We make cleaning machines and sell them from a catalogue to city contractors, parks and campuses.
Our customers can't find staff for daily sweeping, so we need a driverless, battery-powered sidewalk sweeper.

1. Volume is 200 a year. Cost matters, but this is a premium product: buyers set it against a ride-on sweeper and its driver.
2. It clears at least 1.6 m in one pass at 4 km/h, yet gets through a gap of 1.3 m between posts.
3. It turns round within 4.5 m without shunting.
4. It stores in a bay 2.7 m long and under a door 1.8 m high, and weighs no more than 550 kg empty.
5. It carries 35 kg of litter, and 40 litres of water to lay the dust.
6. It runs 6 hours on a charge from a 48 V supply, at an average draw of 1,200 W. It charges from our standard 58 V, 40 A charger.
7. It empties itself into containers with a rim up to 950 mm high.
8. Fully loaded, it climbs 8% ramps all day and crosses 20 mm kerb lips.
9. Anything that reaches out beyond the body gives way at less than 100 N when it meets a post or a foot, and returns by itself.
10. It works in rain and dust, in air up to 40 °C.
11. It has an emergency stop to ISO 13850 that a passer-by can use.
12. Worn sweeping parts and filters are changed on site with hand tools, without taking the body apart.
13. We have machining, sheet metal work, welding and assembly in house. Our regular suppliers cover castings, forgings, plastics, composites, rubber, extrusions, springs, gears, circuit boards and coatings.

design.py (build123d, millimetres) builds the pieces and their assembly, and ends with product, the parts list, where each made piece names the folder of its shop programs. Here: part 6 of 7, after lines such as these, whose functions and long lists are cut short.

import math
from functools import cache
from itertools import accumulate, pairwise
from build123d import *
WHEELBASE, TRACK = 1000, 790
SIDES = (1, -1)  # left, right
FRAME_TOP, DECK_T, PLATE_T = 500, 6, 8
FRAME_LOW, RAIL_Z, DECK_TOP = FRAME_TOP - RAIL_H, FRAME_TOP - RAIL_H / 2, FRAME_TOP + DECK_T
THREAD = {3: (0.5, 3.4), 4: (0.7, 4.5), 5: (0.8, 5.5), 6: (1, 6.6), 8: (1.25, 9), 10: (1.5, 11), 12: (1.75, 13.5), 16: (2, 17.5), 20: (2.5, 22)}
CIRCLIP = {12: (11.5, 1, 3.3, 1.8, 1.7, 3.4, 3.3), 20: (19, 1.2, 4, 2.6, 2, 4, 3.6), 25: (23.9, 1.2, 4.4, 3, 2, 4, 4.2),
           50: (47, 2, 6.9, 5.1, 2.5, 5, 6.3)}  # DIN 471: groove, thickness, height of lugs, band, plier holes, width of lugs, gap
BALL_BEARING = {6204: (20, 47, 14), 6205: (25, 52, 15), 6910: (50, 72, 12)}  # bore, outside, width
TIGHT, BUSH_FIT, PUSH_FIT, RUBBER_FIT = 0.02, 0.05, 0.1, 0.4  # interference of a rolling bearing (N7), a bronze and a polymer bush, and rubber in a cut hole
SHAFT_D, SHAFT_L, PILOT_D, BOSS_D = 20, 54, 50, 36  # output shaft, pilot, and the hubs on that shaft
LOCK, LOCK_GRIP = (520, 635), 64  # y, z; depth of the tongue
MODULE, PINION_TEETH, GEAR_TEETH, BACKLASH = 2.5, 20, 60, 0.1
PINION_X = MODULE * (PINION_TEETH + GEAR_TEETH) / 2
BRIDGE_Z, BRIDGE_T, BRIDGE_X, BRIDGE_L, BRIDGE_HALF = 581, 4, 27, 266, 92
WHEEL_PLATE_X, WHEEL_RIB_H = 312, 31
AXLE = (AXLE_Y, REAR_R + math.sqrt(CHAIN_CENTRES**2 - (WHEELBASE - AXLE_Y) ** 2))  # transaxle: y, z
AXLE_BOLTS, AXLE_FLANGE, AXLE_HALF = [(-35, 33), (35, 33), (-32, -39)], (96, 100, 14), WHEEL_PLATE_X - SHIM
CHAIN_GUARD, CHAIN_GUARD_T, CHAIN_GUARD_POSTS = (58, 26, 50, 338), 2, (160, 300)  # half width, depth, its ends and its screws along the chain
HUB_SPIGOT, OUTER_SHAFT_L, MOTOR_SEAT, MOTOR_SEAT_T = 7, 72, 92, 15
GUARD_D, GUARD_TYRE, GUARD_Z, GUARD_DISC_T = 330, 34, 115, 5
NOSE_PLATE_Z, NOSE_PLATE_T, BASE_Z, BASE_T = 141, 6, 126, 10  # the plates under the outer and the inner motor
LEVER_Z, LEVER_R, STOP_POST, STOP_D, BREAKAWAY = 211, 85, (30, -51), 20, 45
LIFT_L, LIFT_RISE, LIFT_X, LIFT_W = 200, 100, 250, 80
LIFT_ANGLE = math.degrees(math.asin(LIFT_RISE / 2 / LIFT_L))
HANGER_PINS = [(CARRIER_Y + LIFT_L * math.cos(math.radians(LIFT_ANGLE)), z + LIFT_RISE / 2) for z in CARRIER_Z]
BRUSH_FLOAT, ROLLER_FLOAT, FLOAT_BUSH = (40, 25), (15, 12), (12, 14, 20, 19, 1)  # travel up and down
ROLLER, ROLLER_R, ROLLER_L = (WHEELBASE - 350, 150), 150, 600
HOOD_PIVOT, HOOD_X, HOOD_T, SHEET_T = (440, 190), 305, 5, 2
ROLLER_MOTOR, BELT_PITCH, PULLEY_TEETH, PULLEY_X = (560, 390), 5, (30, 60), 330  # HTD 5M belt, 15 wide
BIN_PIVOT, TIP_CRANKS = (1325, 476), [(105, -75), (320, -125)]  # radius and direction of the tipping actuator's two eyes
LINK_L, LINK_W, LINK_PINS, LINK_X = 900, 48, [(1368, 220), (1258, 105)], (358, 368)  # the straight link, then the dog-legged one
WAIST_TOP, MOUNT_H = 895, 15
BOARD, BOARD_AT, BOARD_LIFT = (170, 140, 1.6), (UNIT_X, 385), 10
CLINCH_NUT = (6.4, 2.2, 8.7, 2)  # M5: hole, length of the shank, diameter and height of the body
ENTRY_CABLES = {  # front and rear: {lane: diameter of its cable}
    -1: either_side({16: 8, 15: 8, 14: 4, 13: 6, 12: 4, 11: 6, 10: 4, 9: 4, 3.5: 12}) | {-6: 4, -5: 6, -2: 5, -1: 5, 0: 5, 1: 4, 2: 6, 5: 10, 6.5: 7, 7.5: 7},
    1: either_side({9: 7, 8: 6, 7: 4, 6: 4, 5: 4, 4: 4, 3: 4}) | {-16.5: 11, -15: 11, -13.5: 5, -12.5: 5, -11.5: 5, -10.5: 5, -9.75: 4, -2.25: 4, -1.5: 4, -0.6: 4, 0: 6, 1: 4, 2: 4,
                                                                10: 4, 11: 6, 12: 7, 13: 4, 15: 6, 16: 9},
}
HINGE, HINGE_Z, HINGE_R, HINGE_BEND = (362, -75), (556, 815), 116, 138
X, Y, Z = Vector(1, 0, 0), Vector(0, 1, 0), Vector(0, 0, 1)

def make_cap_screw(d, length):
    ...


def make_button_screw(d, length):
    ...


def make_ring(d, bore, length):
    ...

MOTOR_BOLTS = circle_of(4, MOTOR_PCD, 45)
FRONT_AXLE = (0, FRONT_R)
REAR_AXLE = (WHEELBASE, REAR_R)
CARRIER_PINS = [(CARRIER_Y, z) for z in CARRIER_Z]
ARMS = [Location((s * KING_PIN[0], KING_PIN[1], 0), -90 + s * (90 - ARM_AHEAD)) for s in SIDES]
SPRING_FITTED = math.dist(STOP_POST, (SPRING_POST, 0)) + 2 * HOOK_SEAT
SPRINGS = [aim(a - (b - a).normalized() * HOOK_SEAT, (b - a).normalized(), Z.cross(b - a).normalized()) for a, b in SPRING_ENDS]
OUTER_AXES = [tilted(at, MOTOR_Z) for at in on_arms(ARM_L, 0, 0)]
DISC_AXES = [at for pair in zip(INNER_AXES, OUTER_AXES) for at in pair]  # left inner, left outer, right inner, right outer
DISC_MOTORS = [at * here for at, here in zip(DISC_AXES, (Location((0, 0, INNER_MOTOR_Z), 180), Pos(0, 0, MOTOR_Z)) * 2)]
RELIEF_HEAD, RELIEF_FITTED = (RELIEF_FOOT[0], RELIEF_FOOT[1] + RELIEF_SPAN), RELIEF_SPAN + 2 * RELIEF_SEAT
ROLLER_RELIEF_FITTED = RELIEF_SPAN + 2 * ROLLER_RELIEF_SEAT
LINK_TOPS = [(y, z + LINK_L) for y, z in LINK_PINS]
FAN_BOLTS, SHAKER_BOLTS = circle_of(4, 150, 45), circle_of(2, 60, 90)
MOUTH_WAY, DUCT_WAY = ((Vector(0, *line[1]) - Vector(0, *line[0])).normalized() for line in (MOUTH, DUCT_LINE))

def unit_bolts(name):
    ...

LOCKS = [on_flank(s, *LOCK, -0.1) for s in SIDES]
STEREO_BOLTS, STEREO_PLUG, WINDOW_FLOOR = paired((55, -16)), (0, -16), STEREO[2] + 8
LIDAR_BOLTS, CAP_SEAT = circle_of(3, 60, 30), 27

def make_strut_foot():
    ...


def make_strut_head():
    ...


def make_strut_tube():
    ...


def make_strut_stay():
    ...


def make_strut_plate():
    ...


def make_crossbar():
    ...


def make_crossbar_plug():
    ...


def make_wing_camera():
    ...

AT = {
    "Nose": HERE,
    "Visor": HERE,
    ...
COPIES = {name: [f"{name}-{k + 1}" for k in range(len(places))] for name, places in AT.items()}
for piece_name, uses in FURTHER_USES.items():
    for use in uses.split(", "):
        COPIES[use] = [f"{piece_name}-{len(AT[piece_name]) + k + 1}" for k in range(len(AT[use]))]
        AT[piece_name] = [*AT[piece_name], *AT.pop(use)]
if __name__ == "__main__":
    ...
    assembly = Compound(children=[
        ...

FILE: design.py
        *[at * make_strut_foot() for at in AT["Strut foot"]],  # Strut foot
        *[at * make_strut_head() for at in AT["Strut head"]],  # Strut head
        *[at * make_ring(12 + RUBBER_FIT, 10, 6) for at in AT["Strut liner"]],  # Strut liner
        *[at * make_strut_tube() for at in AT["Strut tube"]],  # Strut tube
        *[at * make_strut_stay() for at in AT["Strut stay"]],  # Strut stay
        *[at * make_button_screw(6, 16) for at in AT["Strut screw"]],  # Strut screw
        *[at * make_strut_plate() for at in AT["Strut plate"]],  # Strut plate
        *[at * make_crossbar() for at in AT["Crossbar"]],  # Crossbar
        *[at * make_ring(7, 5, 11) for at in AT["Rivet nut"]],  # Rivet nut
        *[at * make_button_screw(5, 12) for at in AT["Crossbar screw"]],  # Crossbar screw
        *[at * make_crossbar_plug() for at in AT["Crossbar plug"]],  # Crossbar plug
        *[at * make_wing_camera() for at in AT["Wing camera"]],  # Wing camera
        *[at * make_cap_screw(5, 50) for at in AT["Wing camera screw"]],  # Wing camera screw
    ])

    # ------------------------------------------------------------ pieces
    def made(folder, material, finish):
        return {"folder": folder, "material": material, "finish": finish}

    def bought(name, finish=None, grams=None, material="steel", **more):
        return {"bought": name, "finish": finish, "grams": grams, "material": material, **more} if finish else {"bought": name}

    def thread(d, start, end, male=False, pitch=None):
        return {"male": male, "d": d, "pitch": pitch or THREAD[d][0], "from": start, "to": end}

    def tapped(d, spots, depth):
        return [thread(d, (x, y, 0), (x, y, depth)) for x, y in spots]

    def set_screw_thread(z):
        return thread(6, (-BOSS_D / 2, 0, z), (-SHAFT_D / 2, 0, z))

    def shaft_end(length=SHAFT_L):
        return [thread(6, (0, 0, -length), (0, 0, 16 - length))]

    def circlip(d):
        root, t = CIRCLIP[d][:2]
        name = f"shaft circlip DIN 471 {d} x {t:g}, groove {root:g} x {t + (0.15 if t >= 2 else 0.1):g}"
        return name, "blackened spring steel", {12: 0.5, 20: 1.3, 25: 1.8, 50: 9.8}[d], "spring steel"

    def sealed(number):
        return "sealed ball bearing {}-2RS, {} x {} x {}".format(number, *BALL_BEARING[number]), "ground steel", {6204: 53, 6205: 64}[number], "bearing steel 100Cr6"

    TEAL, BLACK = ("ABS", "#42ccd2 paint"), ("ABS", "#121316 paint")
    TEAL_PRINT, BLACK_PRINT = ("PA12", "#42ccd2 paint"), ("PA12", "#121316 plastic")
    FRAME, STRONG, GREY = ("mild steel S235", "#1d1e21 paint"), ("structural steel S355", "#1d1e21 paint"), ("structural steel S355", "#5d6064 paint")
    HOPPER, STAINLESS, STUD = ("stainless steel 304", "#26272a paint"), ("stainless steel 304", "stainless steel"), ("stainless steel 304", "stainless steel")
    PIN, GEAR, SPACER, ZINC = ("steel C45", "zinc steel"), ("steel C45", "blackened steel"), ("free-cutting steel 11SMnPb30", "zinc steel"), ("mild steel S235", "zinc steel")
    ALUMINIUM, SHEET = ("aluminium 6061-T6", "aluminium"), ("aluminium 5052-H32", "aluminium")
    BRONZE, RUBBER = ("phosphor bronze", "bronze"), ("rubber NBR", "black rubber")
    PANEL_THREAD = [thread(22, (0, 0, 0), (0, 0, -24), True, 1.5)]
    CONTACTOR = "double-pole contactor 48 V 150 A with precharge and mirror contact, 24 V coil"
    TRANSAXLE = "twin transaxle: two brushless motors 48 V 600 W, each with its gearbox 30:1, spring brake and encoder"
    STEERING_SERVO = "servo motor 48 V 400 W with encoder and planetary gearbox 30:1"
    DISC_MOTOR = "brushless gear motor 48 V 150 W, planetary 25:1, Hall sensors, IP65"
    ROLLER_DRIVE = "brushless gear motor 48 V 500 W, planetary 3:1, Hall sensors, IP65"
    LIFT_ACTUATOR = "electric linear actuator 24 V, 1000 N, 15 mm/s, stroke 150, slotted rod end, self-locking, end switches, Hall feedback, IP66"
    HOOD_ACTUATOR = "electric linear actuator 24 V, 1000 N, 15 mm/s, stroke 100, slotted rod end, self-locking, end switches, Hall feedback, IP66"
    SWING_ACTUATOR = "electric linear actuator 24 V, 750 N, 28 mm/s, stroke 100, self-locking, end switches, Hall feedback, IP66"
    TIPPING_ACTUATOR = "electric linear actuator 24 V, 2000 N, 12 mm/s, stroke 150, self-locking, end switches, Hall feedback, IP66"
    HOIST_ACTUATOR = "electric linear actuator 24 V, 6000 N, 9 mm/s, stroke 200, self-locking, end switches, Hall feedback, IP66"
    DISC_BRUSH, ROLLER_BRUSH = "disc brush 280 x 480, PP bristles 0.8", "roller brush 300 x 600, PP bristles 0.5"
    ANGLE_SENSOR, ISOLATOR = "sealed magnetic absolute angle sensor, 5 V", "battery isolator switch with removable key, 48 V 200 A, M22 neck"
    LOCK_UNIT, STOP_BUTTON = "quarter-turn cam lock with square plate", "emergency stop button with yellow collar, 22 mm, 2 NC, 24 V 6 A, IP67"
    pieces = {
        "Nose": made("nose", *TEAL),
        "Visor": made("visor", "PC", "#08090b plastic"),
        "Valance": made("valance", *BLACK),
        "Lamp bar": made("lamp_bar", "PC", "#fff4e6 plastic"),
        "Left door": made("left_door", *TEAL),
        "Right door": made("right_door", *TEAL),
        "Left side panel": made("left_side_panel", *TEAL),
        "Right side panel": made("right_side_panel", *TEAL),
        "Left quarter": made("left_quarter", *BLACK),
        "Right quarter": made("right_quarter", *BLACK),
        "Left band": made("left_band", *BLACK),
        "Right band": made("right_band", *BLACK),
        "Left skirt": made("left_skirt", *BLACK),
        "Right skirt": made("right_skirt", *BLACK),
        "Skirt panel": made("skirt_panel", "aluminium 5052-H32", "#121316 paint"),
        "Skirt stay": made("skirt_stay", *FRAME),
        "Wheel cover": made("wheel_cover", *TEAL),
        "Light ring": made("light_ring", "acrylic", "#e8f0ff plastic"),
        "Rear panel": made("rear_panel", *BLACK),
        "Roof": made("roof", *TEAL),
        "Left front pod": made("left_front_pod", *TEAL),
        "Right front pod": made("right_front_pod", *TEAL),
        "Left front pod base": made("left_front_pod_base", *TEAL),
        "Right front pod base": made("right_front_pod_base", *TEAL),
        "Left rear pod": made("left_rear_pod", *TEAL),
        "Right rear pod": made("right_rear_pod", *TEAL),
        "Left rear pod base": made("left_rear_pod_base", *TEAL),
        "Right rear pod base": made("right_rear_pod_base", *TEAL),
        "Front tyre": bought("solid wheel 300 x 110, rubber on steel rim", "#2c2e32 rubber", 4800, "rubber"),
        "Front rim": bought("solid wheel 300 x 110, rubber on steel rim", "dark grey paint", 2600),
        "Front bearing inner": bought(*sealed(6204)),
        "Front bearing outer": bought(*sealed(6204)),
        "Front axle": made("front_axle", *PIN),
        "Front sleeve": made("front_sleeve", *SPACER),
        "Front spacer": made("front_spacer", *SPACER),
        "Axle washer": bought("ISO7089 M16"),
        "Axle nut": {"bought": "ISO7040 M16"},
        "Fork leg": made("fork_leg", *FRAME),
        "Fork crown": made("fork_crown", *FRAME),
        "Fork stem": made("fork_stem", *STRONG),
        "Stem key": bought("parallel key DIN 6885 A 6 x 6 x 36", "steel", 10),
        "Stem circlip": bought(*circlip(25), flexible=True),
        "Stem magnet": bought("MAGNET 6x3"),
        "Magnet holder": made("magnet_holder", *ALUMINIUM),
        "Head tube": made("head_tube", *STRONG),
        "Head plate": made("head_plate", *STRONG),
        "Head bolt": {"bought": "ISO4017 M10x100"},
        "Head nut": {"bought": "ISO7040 M10"},
        "Lower steering cup": bought("taper roller bearing 32008, 40 x 68 x 19", "ground steel", 89, "bearing steel 100Cr6"),
        "Lower steering cone": bought("taper roller bearing 32008, 40 x 68 x 19", "ground steel", 181, "bearing steel 100Cr6"),
        "Steering cup": bought("taper roller bearing 30206, 30 x 62 x 17.25", "ground steel", 76, "bearing steel 100Cr6"),
        "Steering cone": bought("taper roller bearing 30206, 30 x 62 x 17.25", "ground steel", 154, "bearing steel 100Cr6"),
        "Stem seal": bought("shaft seal DIN 3760 50 x 68 x 8", "black rubber", 23, "rubber NBR"),
        "Stem nut": bought("self-locking shaft nut KM6, M30 x 1.5", "steel", 45, threads=[thread(30, (0, 0, 0), (0, 0, 7), pitch=1.5)]),
        "Steering gear": made("steering_gear", *GEAR),
        "Steering pinion": made("steering_pinion", *GEAR),
        "Pinion set screw": bought("ISO4026 M6x8"),
        "End washer": bought("shaft end washer 6.6 x 28 x 3", "zinc steel", 13),
        "Steering bridge": made("steering_bridge", *FRAME),
        "Bridge screw": {"bought": "ISO4762 M6x10"},
        "Dowel": bought("spring pin ISO 8752 8 x 10", "blackened steel", 2, "spring steel"),
        "Bridge end": made("bridge_end", *FRAME),
        "Steering servo": bought(STEERING_SERVO, "black paint", 3700, threads=tapped(6, MOTOR_BOLTS, 14)),
        "Steering servo shaft": bought(STEERING_SERVO, "steel", 250, threads=shaft_end()),
        "Servo screw": {"bought": "ISO7380 M6x16"},
        "Steering encoder": bought(ANGLE_SENSOR, "grey plastic", 40, "plastic"),
        "Encoder screw": {"bought": "ISO7380 M4x20"},
        "Chain": bought("roller chain 08B-1, simplex, 84 pitches", "grey steel", 750),
        "Drive sprocket": bought("sprocket 08B, 15 teeth, bore 20 with keyway", "steel", 260, threads=[set_screw_thread(20)]),
        "Sprocket set screw": bought("ISO4026 M6x8"),
        "Wheel sprocket": bought("plate sprocket 08B, 25 teeth, bore 60, four holes", "steel", 270),
        "Sprocket screw": {"bought": "ISO4762 M6x20"},
        "Transaxle": bought(TRANSAXLE, "aluminium", 20000, "aluminium", threads=[thread(8, (x, y, s * AXLE_HALF), (x, y, s * (AXLE_HALF - AXLE_FLANGE[2]))) for s in SIDES for x, y in AXLE_BOLTS]),
        "Half shaft": bought(TRANSAXLE, "steel", 220),
        "Transaxle screw": {"bought": "ISO7380 M8x20"},
        "Axle shim": made("axle_shim", *STAINLESS),
        "Jack block": made("jack_block", *FRAME),
        "Jack screw": {"bought": "ISO4017 M8x40"},
        "Chain guard": made("chain_guard", "aluminium 5052-H32", "#1d1e21 paint"),
        "Chain guard spacer": bought("standoff M5 x 26, male and female", "zinc steel", 14, "steel", threads=[thread(5, (0, 0, 0), (0, 0, -7), True), thread(5, (0, 0, CHAIN_GUARD[1]), (0, 0, CHAIN_GUARD[1] - 10))]),
        "Stub axle": made("stub_axle", *STRONG),
        "Wheel hub": made("wheel_hub", *PIN),
        "Hub sleeve": made("hub_sleeve", *SPACER),
        "Hub bearing inner": bought(*sealed(6205)),
        "Hub bearing outer": bought(*sealed(6205)),
        "Hub washer": made("hub_washer", *PIN),
        "Hub nut": {"bought": "ISO7040 M16"},
        "Rear tyre": bought("solid wheel 400 x 75, rubber on steel disc, 4 x 100", "#2c2e32 rubber", 5600, "rubber"),
        "Rear rim": bought("solid wheel 400 x 75, rubber on steel disc, 4 x 100", "dark grey paint", 3400),
        "Wheel bolt": {"bought": "ISO4017 M12x20"},
        "Lift link": made("lift_link", *FRAME),
        "Lift bush": bought("flanged polymer bush 12 x 14 x 4", "grey plastic", 1, "PA6"),
        "Lift pin": made("lift_pin", *PIN),
        "Lift circlip": bought(*circlip(12), flexible=True),
        "Carrier base": made("carrier_base", *GREY),
        "Motor seat": made("motor_seat", *GREY),
        "Carrier rib": made("carrier_rib", *GREY),
        "Carrier cheek": made("carrier_cheek", *GREY),
        "Eye stud": made("eye_stud", *STUD),
        "Eye circlip": bought(*circlip(12), flexible=True),
        "Lift actuator": bought(LIFT_ACTUATOR, "dark grey paint", 850, "aluminium"),
        "Lift rod": bought(LIFT_ACTUATOR, "chrome", 250),
        "King pin": made("king_pin", *PIN),
        "King nut": {"bought": "ISO7040 M16"},
        "King circlip": bought(*circlip(20), flexible=True),
        "King magnet": bought("MAGNET 6x3"),
        "King bearing inner": bought(*sealed(6204)),
        "King bearing outer": bought(*sealed(6204)),
        "King sleeve": made("king_sleeve", *SPACER),
        "King spacer": made("king_spacer", *SPACER),
        "Knuckle": made("knuckle", *ALUMINIUM),
        "Arm": made("arm", *FRAME),
        "Arm bolt": {"bought": "ISO4017 M8x20"},
        "Hose clip": bought("nylon P-clip for an 8 mm hose", "black plastic", 2, "PA6"),
        "Arm tie": bought("cable tie 7.6 x 300", "white plastic", 3, "PA6", flexible=True),
        "Arm plate": made("arm_plate", *FRAME),
        "Spring post": made("spring_post", *STUD),
        "Swing lever": made("swing_lever", *GREY),
        "Lever hub": made("lever_hub", *GREY),
        "Lever bush": bought("wrapped bronze and PTFE bush ISO 3547 20 x 23 x 30", "bronze", 23, "bronze"),
        "Stop post": made("stop_post", *GREY),
        "End post": made("end_post", *GREY),
        "Stop buffer": bought("rubber sleeve 19.6 x 40 x 24, 90 Shore A", "black rubber", 30, "rubber"),
        "Breakaway spring": made("breakaway_spring", "spring steel", "blackened steel"),
        "Swing post": made("swing_post", *STUD),
        "Swing actuator": bought(SWING_ACTUATOR, "dark grey paint", 850, "aluminium"),
        "Swing rod": bought(SWING_ACTUATOR, "chrome", 250),
        "Sensor strap": made("sensor_strap", *STAINLESS),
        "Strap screw": {"bought": "ISO7380 M5x12"},
        "Arm sensor": bought(ANGLE_SENSOR, "grey plastic", 40, "plastic"),
        "Disc motor": bought(DISC_MOTOR, "aluminium", 2700, "aluminium", threads=tapped(6, MOTOR_BOLTS, 14)),
        "Disc motor shaft": bought(DISC_MOTOR, "steel", 220, threads=shaft_end()),
        "Long motor shaft": bought(DISC_MOTOR, "steel", 265, threads=shaft_end(OUTER_SHAFT_L)),
        "Disc motor cap": bought(DISC_MOTOR, "#b9c6dc paint", 150, "aluminium"),
        "Inner motor screw": {"bought": "ISO7380 M6x25"},
        "Outer motor screw": {"bought": "ISO7380 M6x25"},
        "Brush hub": made("brush_hub", *ALUMINIUM),
        "Brush set screw": bought("ISO4026 M6x8"),
        "Brush plate": bought(DISC_BRUSH, "#55585c plastic", 950, "PP"),
        "Bristles": bought(DISC_BRUSH, "#1c1d23 plastic", 900, "PP bristles", flexible=True),
        "Brush bolt": {"bought": "ISO4017 M8x25"},
        "Guard carrier": made("guard_carrier", *ALUMINIUM),
        "Guard bearing inner": bought("sealed ball bearing 6910, 50 x 72 x 12", "steel", 50),
        "Guard bearing outer": bought("sealed ball bearing 6910, 50 x 72 x 12", "steel", 85),
        "Guard circlip": bought(*circlip(50), flexible=True),
        "Guard hub": made("guard_hub", *ALUMINIUM),
        "Guard disc": made("guard_disc", "aluminium 5052-H32", "#26282c paint"),
        "Guard hub screw": {"bought": "ISO7380 M5x12"},
        "Guard tyre": made("guard_tyre", "rubber NR", "#5c5f66 rubber"),
        "Guard rim spacer": bought("flanged spacer bush 5.3 x 7.8 x 5", "stainless steel", 2),
        "Guard rim screw": {"bought": "ISO7380 M5x20"},
        "Guard rim nut": {"bought": "ISO7040 M5"},
        "Nozzle": bought("mist nozzle M10, 3 l/h, with anti-drip valve 0.5 bar and push-in fitting for 8 mm tube", "chrome", 35, "brass", threads=[thread(10, (0, 0, 0), (0, 0, -BASE_T - 2), True)]),
        "Belt guard": made("belt_guard", "ABS", "#121316 plastic"),
        "Belt guard spacer": bought("round spacer 12 x 5.3 x 60", "aluminium", 15, "aluminium"),
        "Belt guard screw": {"bought": "ISO4762 M5x70"},
        "Hood drive side": made("hood_drive_side", *FRAME),
        "Hood idler side": made("hood_idler_side", *FRAME),
        "Idler plate": made("idler_plate", *FRAME),
        "Hood": made("hood", *FRAME),
        "Hood lug": made("hood_lug", *FRAME),
        "Roller actuator": bought(HOOD_ACTUATOR, "dark grey paint", 850, "aluminium"),
        "Roller rod": bought(HOOD_ACTUATOR, "chrome", 250),
        "Float bush": bought("flanged polymer bush 12 x 14 x 20", "grey plastic", 2, "PA6"),
        "Relief spring": made("relief_spring", "spring steel", "blackened steel"),
        "Roller relief spring": made("roller_relief_spring", "spring steel", "blackened steel"),
        "Hood bush": made("hood_bush", *BRONZE),
        "Hood shim": bought("pack of shim rings DIN 988 12 x 18, 2 thick", "steel", 2),
        "Hood pivot": bought("shoulder screw ISO 7379 12 x 12, M10", "blackened steel", 35, threads=[thread(10, (0, 0, 0), (0, 0, -15), True)]),
        "Pivot jam nut": bought("ISO4035 M10"),
        "Roller housing": made("roller_housing", *ALUMINIUM),
        "Housing screw": {"bought": "ISO4762 M5x12"},
        "Roller bearing inner": bought(*sealed(6204)),
        "Roller bearing outer": bought(*sealed(6204)),
        "Roller shaft": made("roller_shaft", *PIN),
        "Roller key": bought("parallel key DIN 6885 A 6 x 6 x 25", "steel", 7),
        "Drive pin": bought("spring pin ISO 8752 8 x 48, stainless", "stainless steel", 11, "stainless steel 304"),
        "Roller collar": made("roller_collar", *SPACER),
        "Roller core": bought(ROLLER_BRUSH, "black plastic", 1800, "PP"),
        "Roller bristles": bought(ROLLER_BRUSH, "#2a2b2e plastic", 1700, "PP bristles", flexible=True),
        "Roller motor": bought(ROLLER_DRIVE, "black paint", 4600, threads=tapped(6, MOTOR_BOLTS, 14)),
        "Roller motor shaft": bought(ROLLER_DRIVE, "steel", 250),
        "Roller motor screw": {"bought": "ISO7380 M6x16"},
        "Motor pulley": bought("timing pulley HTD 5M, 30 teeth, bore 20", "aluminium", 100, "aluminium", threads=[set_screw_thread(25)]),
        "Roller pulley": bought("timing pulley HTD 5M, 60 teeth, bore 20", "aluminium", 370, "aluminium", threads=[set_screw_thread(25)]),
        "Pulley set screw": bought("ISO4026 M6x8"),
        "Belt": bought("timing belt HTD 5M, 15 wide, 740 long", "black rubber", 40, "rubber"),
        "Cross flap": made("cross_flap", *RUBBER),
        "Top flap": made("top_flap", *RUBBER),
        "Cross strip": made("cross_strip", *ZINC),
        "Cross flap screw": {"bought": "ISO7380 M5x16"},
        "Flap nut": {"bought": "ISO7040 M5"},
        "Side flap": made("side_flap", *RUBBER),
        "Side strip": made("side_strip", *ZINC),
        "Side flap screw": {"bought": "ISO7380 M5x12"},
        "Bin side": made("bin_side", *HOPPER),
        "Bin floor": made("bin_floor", *HOPPER),
        "Bin boss": made("bin_boss", *HOPPER),
        "Bin pad": made("bin_pad", *HOPPER),
        "Bin bush": bought("flanged polymer bush 12 x 14 x 8", "grey plastic", 1, "PA6"),
        "Bin pin": made("bin_pin", *PIN),
        "Hopper shell": made("hopper_shell", *HOPPER),
        "Hopper wing": made("hopper_wing", *HOPPER),
        "Tip actuator": bought(TIPPING_ACTUATOR, "aluminium", 950, "aluminium"),
        "Tip rod": bought(TIPPING_ACTUATOR, "chrome", 320),
        "Short boss": made("short_boss", *HOPPER),
        "Long boss": made("long_boss", *HOPPER),
        "Link sleeve": made("link_sleeve", *PIN),
        "Link bolt": {"bought": "ISO4017 M10x40"},
        "Link bush": bought("flanged polymer bush 20 x 23 x 8", "grey plastic", 2, "PA6"),
        "Straight link": made("straight_link", *STRONG),
        "Bent link": made("bent_link", *STRONG),
        "Hoist crank": made("hoist_crank", *STRONG),
        "Guide tube": made("guide_tube", *STRONG),
        "Hoist tube": made("hoist_tube", *STRONG),
        "Guide bush": made("guide_bush", *BRONZE),
        "Hoist bush": made("hoist_bush", *BRONZE),
        "Pivot pin": made("pivot_pin", *PIN),
        "Pivot shim": bought("pack of shim rings DIN 988 20 x 28, 2 thick", "steel", 5),
        "Pivot screw": {"bought": "ISO7380 M6x16"},
        "Hoist actuator": bought(HOIST_ACTUATOR, "dark grey paint", 3300, "aluminium"),
        "Hoist rod": bought(HOIST_ACTUATOR, "chrome", 800),
        "Clevis pin": made("clevis_pin", *PIN),
        "Clevis circlip": bought(*circlip(12), flexible=True),
        "Duct side": made("duct_side", *FRAME),
        "Duct front": made("duct_front", *FRAME),
        "Fill sensor": bought("ultrasonic level sensor M22, 24 V, range 30 to 500, CAN, IP67", "black plastic", 25, "plastic", threads=PANEL_THREAD),
        "Duct back": made("duct_back", *FRAME),
        "Mouth seal": bought("EPDM edge seal with bulb for 2 mm sheet, 520 long", "black rubber", 30, "rubber EPDM"),
        "Hood seal": bought("EPDM edge seal with bulb for 2 mm sheet, 596 long", "black rubber", 34, "rubber EPDM"),
        "Filter frame": made("filter_frame", *FRAME),
        "Filter": bought("polyester panel filter 580 x 401, 3.5 m2, 80 high with its foam gasket squeezed from 6 to 4", "#8fb4e0 plastic", 2200, "polyester"),
        "Filter clamp": made("filter_clamp", *FRAME),
        "Shaker pad": made("shaker_pad", *FRAME),
        "Filter screw": bought("knurled thumb screw DIN 464 M6 x 8", "stainless steel", 28, threads=[thread(6, (0, 0, 0), (0, 0, -8), True)]),
        "Shaker": bought("enclosed vibration motor 24 V 30 W", "aluminium", 600),
        "Shaker screw": {"bought": "ISO7380 M5x10"},
        "Filter lid": made("filter_lid", *SHEET),
        "Lid grommet": bought("cable grommet 12 x 6.5", "black rubber", 1, "rubber EPDM"),
        "Lid screw": {"bought": "ISO7380 M6x10"},
        "Lid end": made("lid_end", *SHEET),
        "Lid lug": made("lid_lug", *SHEET),
        "Filter door": made("filter_door", "aluminium 5052-H32", "#121316 paint"),
        "Door gasket": made("door_gasket", "foam", "black rubber"),
        "Fan": bought("centrifugal fan 48 V 250 W, 600 m3/h", "dark grey paint", 3200, "aluminium", threads=tapped(6, FAN_BOLTS, 11)),
        "Exhaust duct": made("exhaust_duct", "aluminium 6063-T6", "aluminium"),
        "Panel bracket": made("panel_bracket", *STAINLESS),
        "Panel screw": {"bought": "ISO7380 M6x10"},
        "Deck bracket": made("deck_bracket", *STAINLESS),
        "Eave bracket": made("eave_bracket", *STAINLESS),
        "Visor bracket": made("visor_bracket", *STAINLESS),
        "Rail": made("rail", *FRAME),
        "Rail cap": made("rail_cap", *FRAME),
        "Pillar screw": {"bought": "ISO7380 M6x12"},
        "Cross member": made("cross_member", *FRAME),
        "Horn": made("horn", *FRAME),
        "Crush tube": made("crush_tube", *FRAME),
        "Outrigger": made("outrigger", *FRAME),
        "Deck": made("deck", *FRAME),
        "Deck grommet": bought("cable grommet 80 x 74", "black rubber", 12, "rubber EPDM"),
        "Wheel plate": made("wheel_plate", *STRONG),
        "Wheel rib": made("wheel_rib", *STRONG),
        "Bin guide": made("bin_guide", "acetal (POM)", "black plastic"),
        "Hanger": made("hanger", *FRAME),
        "Lift lug": made("lift_lug", *FRAME),
        "Roller lug": made("roller_lug", *FRAME),
        "Hoist lug": made("hoist_lug", *FRAME),
        "Tank bearer": made("tank_bearer", *FRAME),
        "Bearer leg": made("bearer_leg", *FRAME),
        "Post foot": made("post_foot", *FRAME),
        "Deck bolt": {"bought": "ISO4017 M10x25"},
        "Deck nut": {"bought": "ISO7040 M10"},
        "Foot bolt": {"bought": "ISO4017 M10x80"},
        "Front post": made("front_post", *FRAME),
        "Side post": made("side_post", *FRAME),
        "Front beam": made("front_beam", *FRAME),
        "Middle beam": made("middle_beam", *FRAME),
        "Back beam": made("back_beam", *FRAME),
        "Front waist": made("front_waist", *FRAME),
        "Middle waist": made("middle_waist", *FRAME),
        "Roof rail": made("roof_rail", *FRAME),
        "Frame rivet nut": bought("flush blind rivet nut M6", "zinc steel", 3, "steel", threads=[thread(6, (0, 0, 0), (0, 0, 13))]),
        "Roof post": made("roof_post", *FRAME),
        "Roof bearer": made("roof_bearer", *FRAME),
        "Roof seat": made("roof_seat", *FRAME),
        "Strut prop": made("strut_prop", *FRAME),
        "Pivot lug": made("pivot_lug", *FRAME),
        "Battery": bought("lithium iron phosphate battery 48 V 150 Ah with BMS protection, thermistor and main fuse", "#2f4f7a paint", 70000),
        "Battery bolt": {"bought": "ISO4017 M8x20"},
        "Battery nut": {"bought": "ISO7040 M8"},
        "Service plate": made("service_plate", *FRAME),
        "Service screw": {"bought": "ISO7380 M6x10"},
        "Isolator": bought(ISOLATOR, "black plastic", 130, "plastic", threads=PANEL_THREAD),
        "Isolator key": bought(ISOLATOR, "#b3202a plastic", 10, "plastic"),
        "Charge socket": bought("keyed charging socket M22, 2 poles, 58 V 40 A, with cap, IP67", "#e6c62c plastic", 60, "plastic", threads=PANEL_THREAD),
        "Tank": made("tank", "HDPE", "#e9e9e2 plastic"),
        "Tank cap": bought("vented stretch cap for a neck of 60", "#2458c8 rubber", 25, "rubber EPDM"),
        "Tank outlet": bought("beaded tank grommet with push-in fitting for 8 mm tube", "black rubber", 8, "rubber EPDM"),
        "Level sensor": bought("optical level switch 5 V in a push-in EPDM bung for a 12 hole", "black rubber", 8, "rubber EPDM"),
        "Sounder": bought("warning sounder 24 V 2 W, IP67, M6 stud", "black plastic", 60, "plastic", threads=[thread(6, (0, 0, 0), (0, 0, -PLATE_T), True)]),
        "Tank strap": made("tank_strap", *STAINLESS),
        "Tank screw": {"bought": "ISO7380 M6x10"},
        "Pump": bought("diaphragm water pump 24 V 40 W, 4 bar, with strainer and bypass valve", "black plastic", 700, "plastic"),
        "Manifold": bought("push-in manifold for 8 mm tube, one inlet and four outlets", "black plastic", 45, "PA6"),
        "Manifold screw": {"bought": "ISO7380 M6x30"},
        "Box tray": made("box_tray", *SHEET),
        "Box end": made("box_end", *SHEET),
        "Front entry": bought(f"split cable entry frame with gasket and {len(ENTRY_CABLES[-1])} slit EPDM inserts, IP65", "black plastic", 190, "plastic"),
        "Rear entry": bought(f"split cable entry frame with gasket and {len(ENTRY_CABLES[1])} slit EPDM inserts, IP65", "black plastic", 190, "plastic"),
        "Box lid": made("box_lid", *SHEET),
        "Lid gasket": made("lid_gasket", "foam", "black rubber"),
        "Box lid screw": {"bought": "ISO7380 M5x16"},
        "Box lid nut": {"bought": "ISO7040 M5"},
        "Box mount": bought("rubber-metal mount 24 x 15, M6 stud and M6 hole", "black rubber", 20, threads=[thread(6, (0, 0, 0), (0, 0, -10), True), thread(6, (0, 0, MOUNT_H), (0, 0, MOUNT_H - 7))]),
        "Box screw": {"bought": "ISO7380 M6x8"},
        "Box fan": bought("surface-mounted filter fan 120 x 38, 24 V 12 W, brushless, 230 m3/h free, 135 Pa shut, with gasket, screw sleeves, louvred cover and G3 mat, IP55", "black plastic", 470, "plastic"),
        "Clinch nut": bought("self-clinching nut M5 for sheet from 2.3", "zinc steel", 1, threads=[thread(5, (0, 0, -CLINCH_NUT[1]), (0, 0, CLINCH_NUT[3]))]),
        "Vent collar": made("vent_collar", "foam", "black rubber"),
        "Vent pipe": made("vent_pipe", "aluminium 6063-T6", "aluminium"),
        "Vent screen": bought("push-on end cap 100 x 50 with insect mesh, 70% open", "black rubber", 25, "rubber EPDM"),
        "Vent lug": made("vent_lug", *SHEET),
        "Computer": bought("fanless navigation computer 24 V 60 W", "black paint", 1900, "aluminium", threads=tapped(5, unit_bolts("Computer"), 10)),
        "Router": bought("4G router with RTK satellite receiver and inertial unit, 24 V 8 W", "aluminium", 400, "aluminium", threads=tapped(5, unit_bolts("Router"), 10)),
        "Network switch": bought("15-port Ethernet switch and camera hub with power over cable, 24 V 75 W", "dark grey paint", 350, "aluminium", threads=tapped(5, unit_bolts("Network switch"), 10)),
        "Converter": bought("DC-DC converter 48 V to 24 V 40 A", "aluminium", 1200, "aluminium", threads=tapped(5, unit_bolts("Converter"), 10)),
        "Brush driver": bought("six-channel brushless motor driver 48 V, 25 A peak a channel, CAN", "aluminium", 1100, "aluminium", threads=tapped(5, unit_bolts("Brush driver"), 10)),
        "Actuator driver": bought("nine-channel actuator driver 24 V, 15 A peak a channel, CAN", "aluminium", 800, "aluminium", threads=tapped(5, unit_bolts("Actuator driver"), 10)),
        "Steering driver": bought("servo driver 48 V 30 A peak, CAN", "black paint", 550, "aluminium", threads=tapped(5, unit_bolts("Steering driver"), 10)),
        "Traction controller": bought("two-channel traction controller 48 V, 50 A peak a channel, CAN", "aluminium", 1500, "aluminium", threads=tapped(5, unit_bolts("Traction controller"), 10)),
        "Contactor": bought(CONTACTOR, "black plastic", 700, "plastic", threads=tapped(5, unit_bolts("Contactor"), 10)),
        "Fuse box": bought("fuse box 58 V with minus bar and two plus bars: fuses 125, 60, 30 A and 80, 63, 30 A", "black plastic", 1000, "plastic", threads=tapped(5, unit_bolts("Fuse box"), 10)),
        "Auxiliary fuse box": bought("blade fuse box 24 V with minus bar: fuses 30, 10, 5, 5, 3, 2 and 2 A", "black plastic", 250, "plastic", threads=tapped(5, unit_bolts("Auxiliary fuse box"), 10)),
        "Safety relay": bought("two-channel emergency stop relay 24 V with cross-fault and contactor monitoring, 3 NO 8 A", "#e6c62c plastic", 250, "plastic", threads=tapped(5, unit_bolts("Safety relay"), 10)),
        "Unit screw": {"bought": "ISO7380 M5x10"},
        "Control board": made("control_board", "FR4", "green plastic"),
        "Board spacer": bought("hexagon standoff M3 x 10", "brass", 2, "brass", threads=tapped(3, [(0, 0)], BOARD_LIFT)),
        "Board screw": {"bought": "ISO4762 M3x6"},
        "Hinge lug": made("hinge_lug", *FRAME),
        "Hinge pin": bought("shoulder screw ISO 7379 8 x 16, M6", "blackened steel", 14, threads=[thread(6, (0, 0, 0), (0, 0, -10), True)]),
        "Left lower hinge": made("left_lower_hinge", *BLACK_PRINT),
        "Right lower hinge": made("right_lower_hinge", *BLACK_PRINT),
        "Left upper hinge": made("left_upper_hinge", *BLACK_PRINT),
        "Right upper hinge": made("right_upper_hinge", *BLACK_PRINT),
        "Lock body": bought(LOCK_UNIT, "black plastic", 60, "zinc", threads=[thread(19, (0, 0, 0), (0, 0, -30), True, 1)]),
        "Lock nut": bought("panel nut M19 x 1", "zinc steel", 6, threads=[thread(19, (0, 0, 0), (0, 0, 4), pitch=1)]),
        "Lock cam": bought(LOCK_UNIT, "blackened steel", 60, threads=[thread(6, (0, 0, -LOCK_GRIP - 2.9), (0, 0, 11 - LOCK_GRIP))]),
        "Lock tongue": made("lock_tongue", *STAINLESS),
        "Tongue screw": {"bought": "ISO7380 M6x8"},
        "Camera": bought("wide-angle camera M22, IP67, 12 V 2 W", "black plastic", 50, "plastic", threads=PANEL_THREAD),
        "Panel nut": bought("panel nut M22 x 1.5", "black plastic", 3, "PA6", threads=[thread(22, (0, 0, 0), (0, 0, 4), pitch=1.5)]),
        "Sonar bezel": made("sonar_bezel", *TEAL_PRINT),
        "Sonar": bought("ultrasonic sensor M22, 24 V, analogue output", "#3bbcc2 plastic", 25, "plastic", threads=PANEL_THREAD),
        "Antenna dome": bought("satellite antenna 160, M22 stem", "white plastic", 380, "plastic", threads=PANEL_THREAD),
        "Stop switch": bought(STOP_BUTTON, "#e6c62c plastic", 50, "plastic", threads=PANEL_THREAD),
        "Stop head": bought(STOP_BUTTON, "#b3202a plastic", 15, "plastic"),
        "Radio antenna": bought("adhesive 4G puck antenna 60", "#42ccd2 plastic", 70, "plastic"),
        "Dome camera": bought("fisheye dome camera 52, M22 stem with keyed socket, IP67, 12 V 2 W", "black plastic", 90, "plastic", threads=[thread(22, (0, 0, 0), (0, 0, -18), True, 1.5)]),
        "Sensor window": made("sensor_window", "ASA", "#121316 plastic"),
        "Window bracket": made("window_bracket", *STAINLESS),
        "Stereo camera": bought("four-lens stereo camera, IP67, 12 V 6 W", "#2a2c31 plastic", 450, "aluminium", threads=tapped(5, STEREO_BOLTS, 10)),

        "Stereo screw": {"bought": "ISO7380 M5x12"},
        "Headlamp": bought("sealed LED lamp 24 V 5 W", "white plastic", 30, "plastic"),
        "Left reflector": bought("self-adhesive retroreflector 150 x 45, red", "#d41f2c plastic", 8, "PVC"),
        "Right reflector": bought("self-adhesive retroreflector 150 x 45, white", "#e4e2e0 plastic", 8, "PVC"),
        "Left pod reflector": bought("self-adhesive retroreflector 44 x 36, red", "#d41f2c plastic", 2, "PVC"),
        "Right pod reflector": bought("self-adhesive retroreflector 44 x 36, white", "#e4e2e0 plastic", 2, "PVC"),
        "Pod lens": bought("self-adhesive retroreflective strip 15 x 140, amber", "#f29a4a plastic", 2, "PVC"),
        "Front plate": made("front_plate", "aluminium 5052-H32", "#e3e6f0 paint"),
        "Rear plate": made("rear_plate", "aluminium 5052-H32", "#e3e6f0 paint"),
        "Tail lamp": made("tail_lamp", "acrylic", "#f0f2f5 plastic"),
        "Marker LED": bought("sealed LED lamp 24 V 2 W", "white plastic", 8, "plastic"),
        "Brake lamp": made("brake_lamp", "acrylic", "#5a2024 plastic"),
        "Kerb hood": made("kerb_hood", "ASA", "#e4e2e0 plastic"),
        "Kerb sensor": bought("short-range laser scanner 58, 12 V 3 W", "#a8222e plastic", 160, "plastic", threads=PANEL_THREAD),
        "Mast plate": made("mast_plate", *SHEET),
        "Mast grommet": bought("cable grommet 24 x 20", "black rubber", 2, "rubber EPDM"),
        "Cable grommet": bought("cable grommet 12 x 6.5 x 6", "black rubber", 1, "rubber EPDM"),
        "Strut grommet": bought("cable grommet 12 x 6.5 x 15", "black rubber", 2, "rubber EPDM"),
        "Roof screw": {"bought": "ISO7380 M6x20"},
        "Panel washer": bought("large washer DIN 9021 6.4 x 18", "stainless steel", 3),
        "Pedestal": made("pedestal", "aluminium 6063-T6", "#c9ced6 paint"),
        "Beacon ring": made("beacon_ring", "acrylic", "#ffe9b8 plastic"),
        "Beacon LED": bought("amber LED ring 130, 24 V 4 W", "white plastic", 25, "plastic"),
        "Mast cap": made("mast_cap", "aluminium 6061-T6", "#f1f1f3 paint"),
        "Mast screw": {"bought": "ISO4762 M6x130"},
        "Lidar": bought("16-line lidar, IP67, 12 V 10 W", "#17181c plastic", 800, "aluminium", threads=tapped(5, LIDAR_BOLTS, 10)),
        "Lidar screw": {"bought": "ISO4762 M5x16"},
        "Strut foot": made("strut_foot", *FRAME),
        "Strut head": made("strut_head", *FRAME),
        "Strut liner": bought("cable sleeve 12 x 10 x 6", "black rubber", 0.3, "rubber EPDM"),
        "Strut tube": made("strut_tube", *FRAME),
        "Strut stay": made("strut_stay", *FRAME),
        "Strut screw": {"bought": "ISO7380 M6x16"},
        "Strut plate": made("strut_plate", *FRAME),
        "Crossbar": made("crossbar", "aluminium 6063-T6", "#f1f1f3 paint"),
        "Rivet nut": bought("flush blind rivet nut M5", "zinc steel", 2, "steel", threads=[thread(5, (0, 0, 0), (0, 0, 11))]),
        "Crossbar screw": {"bought": "ISO7380 M5x12"},
        "Crossbar plug": bought("ribbed tube plug 100 x 25", "white plastic", 15, "LDPE"),
        "Wing camera": bought("downward depth camera, IP67, 12 V 4 W", "black plastic", 250, "plastic"),
        "Wing camera screw": {"bought": "ISO4762 M5x50"},
    }

    # ------------------------------------------------------------ bodies
    def some(name, *numbers):
        return [COPIES[name][k - 1] for k in numbers]

    def share(k, parts, names):
        """Of each piece named, the k-th of so many equal shares of its copies."""
        return [copy for name in names.split(", ") for copy in COPIES[name][k * len(COPIES[name]) // parts:(k + 1) * len(COPIES[name]) // parts]]

    def every(names):
        return share(0, 1, names)

    def half(k, names):
        return share(k, 2, names)

    def place(copy):
        name, number = copy.rsplit("-", 1)
        return Plane(AT[name][int(number) - 1])

    HANDS = [(0, 1, "left"), (1, -1, "right")]
    DISCS = [f"{side} {row} brush" for *_, side in HANDS for row in ("inner", "outer")]
    DISC_SHAFTS = [half(k, name) for k in (0, 1) for name in ("Disc motor shaft", "Long motor shaft")]
    STUDS = dict(zip(("left lug", "left carrier", "right lug", "right carrier", "left lever", "right lever", "roller lug", "hood", "left wing", "left bin", "right wing", "right bin"), range(1, 13)))

    def stud(*where):
        return some("Eye stud", *(STUDS[w] for w in where))

    def stud_clip(*where):
        return some("Eye circlip", *(STUDS[w] for w in where))

    FLAP_CLAMP = "Cross strip, Cross flap screw, Flap nut"
    bodies = {
        "frame": ["Rail-1"],
        "fork": every("Fork leg, Fork crown, Fork stem, Stem key, Stem circlip, Stem magnet, Lower steering cone, Steering cone, Stem nut, Steering gear, Front axle, Front sleeve, Front spacer, "
                      "Axle washer, Axle nut, Front bearing inner") + some("Magnet holder", 1),
        "front wheel": every("Front tyre, Front rim, Front bearing outer"),
        "pinion": every("Steering pinion, Pinion set screw, End washer, Pinion end screw, Steering servo shaft"),
        "hood": every("Hood, Hood drive side, Hood idler side, Idler plate, Idler dowel, Idler screw, Hood lug, Hood bush, Roller housing, Housing screw, Roller bearing outer, Roller motor, Roller motor screw, Belt, "
                      "Belt guard, Belt guard spacer, Belt guard screw, Side flap, Side strip, Side flap screw") + half(0, "Cross flap") + share(0, 3, FLAP_CLAMP)
        + stud("hood") + stud_clip("hood") + some("Relief post", 6),
        "roller": every("Roller shaft, Roller key, Drive pin, Roller core, Roller collar, Roller bristles, Roller bearing inner, Roller pulley") + half(1, "Pulley set screw"),
        "roller motor": every("Roller motor shaft, Motor pulley") + half(0, "Pulley set screw"),
        "hoist links": every("Bent link, Hoist crank, Hoist tube, Hoist bush") + some("Link bush", 2, 4) + some("Clevis pin", 2, 4) + some("Clevis circlip", 2, 4),
        "guide links": every("Straight link, Guide tube, Guide bush") + some("Link bush", 1, 3),
        "cradle": every("Hopper shell, Hopper wing, Short boss, Long boss, Link sleeve, Link bolt, Bin pin, Bin circlip, Rear plate, Top flap") + share(2, 3, FLAP_CLAMP)
        + stud("left wing", "right wing") + stud_clip("left wing", "right wing"),
        "bin": every("Bin floor, Floor seal, Bin side, Bin boss, Bin pad, Bin bush") + half(1, "Cross flap") + share(1, 3, FLAP_CLAMP) + stud("left bin", "right bin") + stud_clip("left bin", "right bin"),
    }
    for k, s, side in HANDS:
        hand = side.title()
        bodies |= {
            f"{side} wheel": half(k, "Wheel hub, Hub bearing outer, Rear tyre, Rear rim, Wheel bolt, Wheel sprocket, Sprocket screw"),
            f"{side} half shaft": half(k, "Half shaft, Drive sprocket, Sprocket set screw"),
            f"{side} lower link": share(2 * k, 4, "Lift link, Lift bush"),
            f"{side} upper link": share(2 * k + 1, 4, "Lift link, Lift bush"),
            f"{side} carrier": half(k, "Carrier base, Carrier rib, Carrier cheek, Swing post, Swing circlip, King pin, King nut, King circlip, King magnet, King bearing inner, King sleeve, "
                                       "King spacer, Inner motor screw, Motor seat") + some("Magnet holder", k + 2) + some("Relief post", 2 * k + 2)
            + share(2 * k, 4, "Disc motor, Disc motor cap, Nozzle") + share(2 * k + 1, 4, "Lift pin, Lift circlip")
            + stud(f"{side} carrier") + stud_clip(f"{side} carrier"),
            f"{side} lever": half(k, "Swing lever, Lever hub, Lever bush, Stop post, End post, Stop buffer, Breakaway spring") + stud(f"{side} lever") + stud_clip(f"{side} lever"),
            f"{side} arm": half(k, "Knuckle, King bearing outer, Arm, Arm bolt, Hose clip, Clip screw, Arm tie, Arm plate, Spring post, Sensor strap, Strap screw, Arm sensor, Arm sensor screw, Outer motor screw, "
                                   "Guard carrier, Guard bearing inner, Guard circlip") + share(2 * k + 1, 4, "Disc motor, Disc motor cap, Nozzle"),
            f"{side} guard": half(k, "Guard hub, Guard bearing outer, Guard disc, Guard hub screw, Guard tyre, Guard rim spacer, Guard rim screw, Guard rim nut"),
            f"{side} door": every(f"{hand} door, {hand} lower hinge, {hand} upper hinge") + half(k, "Lock body, Lock nut"),
            f"{side} lock": half(k, "Lock cam, Lock tongue, Tongue screw"),
        }
    bodies |= {name: DISC_SHAFTS[k] + share(k, 4, "Brush hub, Brush set screw, Brush washer, Brush end screw, Brush plate, Bristles, Brush bolt") for k, name in enumerate(DISCS)}

    # ------------------------------------------------------------ axes
    joints, loops, couples, drives, stops, springs = [], [], [], [], [], []

    def hinge(name, on, at, axis, moves=None, **more):
        joints.append({"name": name, "type": "hinge", "on": on, "moves": moves or name, "at": tuple(at), "axis": tuple(axis), **more})

    def drive(joint, by, rated, peak, speed, **more):
        drives.append({"joint": joint, "by": by, "rated": rated, "peak": peak, "speed": speed, **more})

    def actuator(name, pair, on, moves, bush=(), up=0, down=0):
        """The case swings on one body, the rod slides in the case and is pinned to the other body: in its eye, or by a bush that floats in its slot."""
        rear, front = map(place, pair)
        slide = {"type": "slide", "at": tuple(front.origin), "axis": tuple(front.x_dir)}
        bodies.update({f"{name} case": pair[:1], f"{name} rod": pair[1:]})
        hinge(f"{name} case", on, rear.origin, rear.z_dir)
        joints.append({"name": f"{name} rod", "on": f"{name} case", "moves": f"{name} rod", **slide})
        if bush:
            bodies[f"{name} float"] = bush
            joints.append({"name": f"{name} float", "on": f"{name} rod", "moves": f"{name} float", **slide, "range": [-up, down], "holds_by": "load"})
            stops.extend({"joint": f"{name} float", "at": at, "between": [*bush, pair[1]]} for at in (-up, down))
        loops.append({"between": [joints[-1]["moves"], moves], "at": tuple(front.origin), "axis": tuple(front.z_dir)})

    def relief(copy, length, body):
        springs.append({"copy": copy, "from": ["frame", tuple(place(copy).origin)], "to": [body, tuple(place(copy).offset(length).origin)]})

    HOOD_WEAR, BRUSH_WEAR, BRUSH_LIFT = -6, -8, round(2 * LIFT_ANGLE - 0.1, 1)  # the brushes are lowered further as their bristles wear
    STEER, HOOD_LIFT, HOIST, TIP, SWING, DOOR = 70, 16, 100, 90, (-10, 60), 70
    hinge("steering", "frame", (0, 0, FRAME_LOW), Z, "fork", range=[-STEER, STEER])
    hinge("front wheel", "fork", (0, *FRONT_AXLE), X)
    hinge("pinion", "frame", (PINION_X, 0, BRIDGE_Z), Z)
    couples.append({"follows": "pinion", "drive": "steering", "ratio": -GEAR_TEETH / PINION_TEETH, "between": every("Steering pinion, Steering gear")})
    drive("steering", every("Steering servo, Steering servo shaft"), 97, 190, 45)
    hinge("roller lift", "frame", (0, *HOOD_PIVOT), X, "hood", range=[HOOD_WEAR, HOOD_LIFT], after={"roller lift float": ROLLER_FLOAT[1]})
    actuator("roller lift", every("Roller actuator, Roller rod"), "frame", "hood", some("Float bush", 3), *ROLLER_FLOAT)
    relief("Roller relief spring-1", ROLLER_RELIEF_FITTED, "hood")
    drive("roller lift", every("Roller actuator, Roller rod"), 150, 200, 4)
    hinge("roller", "hood", (0, *ROLLER), -X)
    hinge("roller motor", "hood", (HOOD_X, *ROLLER_MOTOR), -X)
    couples.append({"follows": "roller motor", "drive": "roller", "between": every("Motor pulley, Roller pulley"), "belt": "Belt-1"})
    drive("roller", every("Roller motor, Roller motor shaft"), 8.5, 17, 3000)
    hinge("hopper lift", "frame", (0, *LINK_TOPS[1]), X, "hoist links", range=[0, HOIST])
    hinge("guide links", "frame", (0, *LINK_TOPS[0]), X)
    hinge("cradle", "hoist links", (0, *LINK_PINS[1]), X)
    loops.append({"between": ["guide links", "cradle"], "at": (0, *LINK_PINS[0]), "axis": tuple(X)})
    drive("hopper lift", half(0, "Hoist actuator, Hoist rod"), 810, 950, 4.7)
    hinge("hopper tip", "cradle", (0, *BIN_PIVOT), -X, "bin", range=[0, TIP], after={"hopper lift": HOIST})  # an interlock of the controller, not a catch
    drive("hopper tip", half(0, "Tip actuator, Tip rod"), 210, 260, 7.5)
    for k, s, side in HANDS:
        king, (low, high) = ARMS[k].position + Z * LEVER_Z, ([(s * LIFT_X, *pin) for pin in pins] for pins in zip(HANGER_PINS, CARRIER_PINS))
        hinge(f"{side} wheel", "frame", (s * TRACK / 2, *REAR_AXLE), X)
        hinge(f"{side} half shaft", "frame", (s * WHEEL_PLATE_X, *AXLE), X)
        couples.append({"follows": f"{side} half shaft", "drive": f"{side} wheel", "between": half(k, "Drive sprocket, Wheel sprocket"), "belt": f"Chain-{k + 1}"})
        drive(f"{side} wheel", every("Transaxle") + half(k, "Half shaft"), 77, 190, 360, brake=True)
        hinge(f"{side} brush lift", "frame", low[0], -X, f"{side} lower link", range=[BRUSH_WEAR, BRUSH_LIFT], after={f"{side} lift float": BRUSH_FLOAT[1]})
        hinge(f"{side} upper link", "frame", high[0], -X)
        hinge(f"{side} carrier", f"{side} lower link", low[1], X)
        loops.append({"between": [f"{side} upper link", f"{side} carrier"], "at": high[1], "axis": tuple(X)})
        actuator(f"{side} lift", half(k, "Lift actuator, Lift rod"), "frame", f"{side} carrier", some("Float bush", k + 1), *BRUSH_FLOAT)
        relief(f"Relief spring-{k + 1}", RELIEF_FITTED, f"{side} carrier")
        drive(f"{side} brush lift", half(k, "Lift actuator, Lift rod"), 190, 240, 4.3)
        hinge(f"{side} arm swing", f"{side} carrier", king, Z * -s, f"{side} lever", range=SWING)
        actuator(f"{side} swing", half(k, "Swing actuator, Swing rod"), f"{side} carrier", f"{side} lever")
        drive(f"{side} arm swing", half(k, "Swing actuator, Swing rod"), 40, 60, 20)
        hinge(f"{side} breakaway", f"{side} lever", king, Z * s, f"{side} arm", range=[0, BREAKAWAY], after={f"{side} arm swing": 30})  # it gives way at any swing, and short of 30 the two brushes' bristles then mesh
        stops += [{"joint": f"{side} breakaway", "at": at, "between": [f"Knuckle-{k + 1}", buffer]} for at, buffer in zip((0, BREAKAWAY), half(k, "Stop buffer"))]
        springs.append({"copy": f"Breakaway spring-{k + 1}", "from": [f"{side} lever", tuple(SPRINGS[k].position)], "to": [f"{side} arm", tuple((SPRINGS[k] * Pos(0, 0, SPRING_FITTED)).position)]})
        hinge(f"{side} guard", f"{side} arm", (OUTER_AXES[k] * Pos(0, 0, GUARD_Z)).position, Plane(OUTER_AXES[k]).z_dir)
        for n, on in ((2 * k, "carrier"), (2 * k + 1, "arm")):
            hinge(DISCS[n], f"{side} {on}", DISC_MOTORS[n].position, Plane(DISC_AXES[n]).z_dir * -s)
            drive(DISCS[n], share(n, 4, "Disc motor") + DISC_SHAFTS[n], 10, 20, 640)
        actuator(f"{side} hoist", half(k, "Hoist actuator, Hoist rod"), "frame", "hoist links")
        actuator(f"{side} tip", half(k, "Tip actuator, Tip rod"), "cradle", "bin")
        hinge(f"{side} door", "frame", (s * HINGE[0], HINGE[1], HINGE_Z[0]), Z * -s, range=[0, DOOR], after={f"{side} lock": 90})
        hinge(f"{side} lock", f"{side} door", LOCKS[k].position, Plane(LOCKS[k]).z_dir * -s, range=[0, 90], holds_by=half(k, "Lock body, Lock cam"))

    # ------------------------------------------------------------ joins
    joins = []

    def join(kind, these, those):
        """Joins two lists of copies in step; each copy of the shorter one takes several of the longer."""
        count = max(len(these), len(those))
        joins.extend([these[k * len(these) // count], those[k * len(those) // count], kind] for k in range(count))

    POD_TOPS = "Left front pod, Right front pod, Left rear pod, Right rear pod"
    POD_BASES = POD_TOPS.replace("pod", "pod base")
    # The fixed panels are bonded to their brackets in place. Service is through the doors, the skirt panels and the filter door.
    JOINED = {  # kind: {piece: what is joined to it}
        "weld": {"Rail": "Rail cap, Outrigger, Bearer leg, Deck, Skirt stay", "Deck": "Horn, Lift lug", "Outrigger": "Wheel plate, Wheel rib, Hoist lug", "Wheel plate": "Stub axle, Filter frame, Wheel rib, Jack block",
                 "Duct side": "Filter frame, Duct front, Duct back", "Filter frame": "Duct front, Duct back", "Front post": "Front beam, Front waist, Hinge lug",
                 "Roof rail": "Front beam, Middle beam, Back beam, Roof post, Roof bearer, Strut bearer", "Roof bearer": "Roof seat", "Strut prop": "Strut bearer, Strut plate",
                 "Fork crown": "Fork leg, Fork stem", "Head tube": "Head plate",
                 "Carrier base": "Carrier rib, Carrier cheek, Swing post, Motor seat", "Arm": "Arm plate, Spring post", "Swing lever": "Stop post, End post, Lever hub", "Steering bridge": "Bridge end",
                 "Hood": "Hood drive side, Hood idler side, Hood lug", "Bin side": "Bin floor, Bin boss, Bin pad", "Hopper wing": "Hopper shell, Short boss, Long boss",
                 "Guide tube": "Straight link", "Hoist tube": "Bent link, Hoist crank", "Filter lid": "Lid end, Lid lug", "Lid end": "Clamp keeper", "Exhaust duct": "Exhaust pipe",
                 "Filter clamp": "Shaker pad", "Box tray": "Box end", "Vent pipe": "Vent elbow, Vent lug",
                 "Strut foot": "Strut tube, Strut stay", "Strut head": "Strut tube, Strut stay"},
        "press": {"Front rim": "Front bearing outer", "Head tube": "Lower steering cup, Steering cup, Stem seal", "Fork stem": "Lower steering cone, Steering cone", "Wheel hub": "Hub bearing outer", "Lift link": "Lift bush", "Knuckle": "King bearing outer", "Carrier base": "King pin",
                  "Lever hub": "Lever bush", "Guard hub": "Guard bearing outer", "Guard carrier": "Guard bearing inner", "Roller housing": "Roller bearing outer",
                  "Roller shaft": "Drive pin", "Bin boss": "Bin bush", "Hopper wing": "Bin pin", "Straight link": "Guide bush", "Bent link": "Hoist bush", "Tank": "Tank cap, Tank outlet, Level sensor",
                  "Deck": "Deck grommet, Dowel", "Steering bridge": "Dowel", "Hood idler side": "Idler dowel", "Mast plate": "Mast grommet, Cable grommet", "Strut plate": "Strut grommet", "Strut head": "Strut liner", "Crossbar": "Crossbar plug", "Filter lid": "Lid grommet",
                  "Vent pipe": "Vent screen"},
        "glue": {"Duct side": "Mouth seal", "Duct front": "Hood seal", "Bin floor": "Floor seal", "Nose": "Visor, Valance, Sonar bezel, Left reflector, Right reflector",
                 "Valance": "Lamp bar, Front plate, Headlamp", "Visor": "Visor bracket", "Light ring": "Wheel cover", "Rear panel": "Tail lamp, Brake lamp", "Hopper shell": "Rear plate",
                 "Fan": "Exhaust duct", "Filter door": "Door gasket", "Box lid": "Lid gasket", "Box tray": "Vent collar",
                 "Roof": f"{POD_TOPS}, Radio antenna", "Right skirt": "Kerb hood", "Beacon ring": "Beacon LED",
                 "Left front pod": "Left pod reflector", "Right front pod": "Right pod reflector", "Left rear pod, Right rear pod": "Pod lens"},
        "tie": {"Arm": "Arm tie"},
        "crimp": {"Crossbar": "Rivet nut", "Skirt stay": "Skirt rivet nut", "Box tray": "Clinch nut"},
        "snap": {"Lift pin": "Lift circlip", "Clevis pin": "Clevis circlip", "Bin pin": "Bin circlip",
                 "Eye stud": "Eye circlip", "Swing post": "Swing circlip", "King pin": "King circlip", "Fork stem": "Stem circlip", "Guard carrier": "Guard circlip"},
    }
    for kind, table in JOINED.items():
        for base, names in table.items():
            for name in names.split(", "):
                join(kind, every(name), every(base))
    join("crimp", every("Frame rivet nut"), every("Tank bearer") * 2 + some("Rail", 1, 1, 2, 2) + every("Roof rail") + every("Middle beam, Back beam") * 2
         + every("Front beam") * 4 + every("Front waist, Middle waist") * 2)  # rivet nuts are drawn without the bulge that setting gives them
    join("crimp", every("Vent rivet nut"), some("Tank bearer", 1))
    join("weld", every("Crush tube"), some("Rail", 1, 1, 2, 2) + every("Horn"))
    for member in every("Cross member"):
        join("weld", [member], every("Rail"))
    for n, names in enumerate(("Horn, Deck, Spring lug", "Hanger, Deck", "Wheel plate")):
        join("weld", every(names), share(n, 3, "Cross member"))
    join("weld", some("Bearer leg", 1, 3, 2, 4), every("Tank bearer"))
    join("weld", every("Roller lug"), some("Tank bearer", 1))
    join("weld", some("Relief post", 1, 3, 2, 4, 5, 6), every("Spring lug, Carrier rib, Roller lug, Hood lug"))
    join("weld", every("Post foot"), every("Front post, Side post"))
    join("weld", some("Side post", 1, 3, 1, 3, 2, 4), every("Middle beam, Middle waist, Back beam"))
    join("weld", every("Pivot lug"), some("Side post", 2, 4))
    join("weld", stud("roller lug", "hood"), every("Roller lug, Hood lug"))
    for names in ("Fork stem, King pin", "Stem magnet, King magnet"):
        join("glue", every("Magnet holder"), every(names))
    join("press", half(0, "Roller bearing inner"), every("Roller shaft"))
    join("press", every("Hood bush"), every("Hood drive side, Hood idler side"))
    join("glue", every("Marker LED"), every("Rear panel, Rear panel, Rear panel, Left skirt, Right skirt"))
    for names in (POD_TOPS, "Pod nut"):
        join("glue", every(names), every(POD_BASES))
    join("glue", half(1, "Panel bracket"), every("Rear panel"))
    for k, s, side in HANDS:
        hand = side.title()
        join("weld", stud(*(f"{side} {where}" for where in ("lug", "lever", "wing", "bin", "carrier"))), half(k, "Lift lug, Swing lever, Hopper wing, Bin pad") + half(k, "Carrier cheek")[1:])
        join("press", half(k, "Lift pin"), share(2 * k, 4, "Hanger, Carrier cheek"))
        join("press", half(k, "Clevis pin"), half(k, "Hoist lug, Bent link")[1:])
        join("press", half(k, "Stop buffer"), half(k, "Stop post, End post"))
        join("press", half(k, "Link bush"), half(k, "Straight link, Bent link"))
        join("glue", every(f"{hand} skirt, {hand} quarter, {hand} band"), every(f"{hand} side panel"))
        join("glue", half(k, "Deck bracket")[1:] + share(k, 4, "Panel bracket"), every(f"{hand} skirt"))
        join("glue", half(k, "Light ring"), half(k, "Skirt panel"))
        join("glue", half(k, "Deck bracket")[:1] + half(k, "Eave bracket"), every(f"Valance, {hand} band, {hand} quarter"))
        join("glue", every(f"{hand} lower hinge, {hand} upper hinge"), every(f"{hand} door"))

    # ------------------------------------------------------------ order of assembly
    def first(copies):
        return [{"put": copies}]

    def put(copies, *moves):
        """The copies come to their places along these moves, counted from the place outward."""
        return [{"put": copies, "path": [tuple(move) for move in moves]} if moves[1:] else {"put": copies, "from": tuple(moves[0].normalized()), "travel": round(moves[0].length)}]

    def fit(copies, travel=40):
        """Each copy comes along its own z axis: from above its origin, or from below if travel is negative."""
        ways = {}
        for copy in copies:
            ways.setdefault(tuple(round(c, 5) + 0 for c in place(copy).z_dir), []).append(copy)
        return [step for way, alike in ways.items() for step in put(alike, Vector(way) * travel)]

    def in_turn(*stages):
        return [step for stage in stages for step in stage]

    def group(name, moves, *stages):
        """Built aside, then put in as one."""
        return [{"group": name, "steps": in_turn(*stages)}, *put([f"@{name}"], *moves)]

    def wound(copies):
        return [{"put": copies, "in_place": "wound"}]

    UP, DOWN, AHEAD, ASTERN, PORT = Z * 300, Z * -300, Y * -300, Y * 300, X * 300

    def chassis():
        return in_turn(
            first(half(0, "Rail")), put(every("Cross member"), -PORT), put(half(1, "Rail"), -PORT), fit(every("Rail cap")), put(every("Horn, Outrigger"), UP), put(every("Crush tube"), UP),
            put(every("Deck"), UP), put(every("Hanger, Wheel plate"), DOWN), put(every("Wheel rib, Jack block, Spring lug, Skirt stay"), DOWN), fit(some("Relief post", 1, 3)), fit(every("Skirt rivet nut"), -20),
            fit(every("Stub axle")), put(every("Lift lug, Hoist lug, Bearer leg, Filter frame"), UP), put(every("Tank bearer"), UP),
            put(every("Roller lug"), UP), fit(stud("left lug", "right lug", "roller lug") + some("Relief post", 5)), put(every("Duct side"), DOWN), put(every("Duct front, Duct back"), DOWN),
            put(every("Mouth seal"), Plane(AT["Mouth seal"][0]).y_dir * -40), put(every("Hood seal"), DUCT_WAY * -20), fit(every("Deck grommet")), fit(every("Frame rivet nut")[:8] + every("Vent rivet nut"), -20),
            fit(every("Fill sensor")), fit(every("Fill nut")))

    def traction():
        transaxle = group("transaxle", [Y * -400, UP], first(every("Transaxle, Half shaft")), fit(every("Drive sprocket")), fit(every("Sprocket set screw")))
        jacks = [put(half(k, "Jack screw"), Z * -30, X * -40 * s, Y * 40, UP) for k, s, _ in HANDS]
        return in_turn(*jacks, transaxle, put(every("Axle shim"), Y * -130, UP), fit(every("Transaxle screw, Bin guide")), fit(every("Guide screw")), *(in_turn(
            group(f"{side} hub", [PORT * s], first(half(k, "Wheel hub")), fit(share(2 * k, 4, "Hub bearing inner, Hub bearing outer"), -40), fit(half(k, "Hub sleeve"), 80),
                  fit(share(2 * k + 1, 4, "Hub bearing inner, Hub bearing outer")), fit(half(k, "Wheel sprocket"), -40), fit(half(k, "Sprocket screw"))),
            fit(half(k, "Hub washer")), fit(half(k, "Hub nut")), wound(half(k, "Chain")), fit(half(k, "Chain guard spacer")),
            put(half(k, "Chain guard"), X * 31 * s, Y * 70 + Z * 33, UP), fit(half(k, "Chain guard screw")), fit(half(k, "Rear rim, Rear tyre"), 120), fit(half(k, "Wheel bolt"))) for k, s, side in HANDS))

    def steering():
        fork = group("fork", [DOWN], first(every("Fork crown")), fit(every("Fork stem")), put(every("Fork leg"), DOWN))
        return in_turn(
            group("steering head", [DOWN], first(every("Head tube")), put(every("Head plate"), UP), fit(every("Lower steering cup, Lower steering cone, Steering cup, Steering cone")),
                  fit(every("Stem seal"), -40), fork, put(every("Stem nut"), UP), put(every("Stem key"), PORT), fit(some("Magnet holder", 1)), fit(every("Stem magnet"))),
            fit(every("Head bolt"), 100), fit(every("Head nut")), fit(every("Steering gear")), fit(every("Stem circlip")),
            group("steering drive", [UP], first(every("Steering bridge")), put(every("Bridge end"), DOWN), put(every("Steering servo, Steering servo shaft"), UP), fit(every("Servo screw"), 80),
                  put(every("Steering pinion"), DOWN), fit(every("Pinion set screw"), 80), fit(every("End washer")), fit(every("Pinion end screw")),
                  fit(every("Steering encoder")), fit(every("Encoder screw"))),
            fit(every("Bridge screw, Dowel")),
            group("front wheel", [DOWN], first(every("Front rim, Front tyre")), fit(half(0, "Front bearing inner, Front bearing outer"), -40), put(every("Front sleeve"), -PORT),
                  fit(half(1, "Front bearing inner, Front bearing outer"), -40)),
            put(every("Front spacer"), DOWN), put(every("Front axle"), PORT), fit(every("Axle washer")), fit(every("Axle nut")))
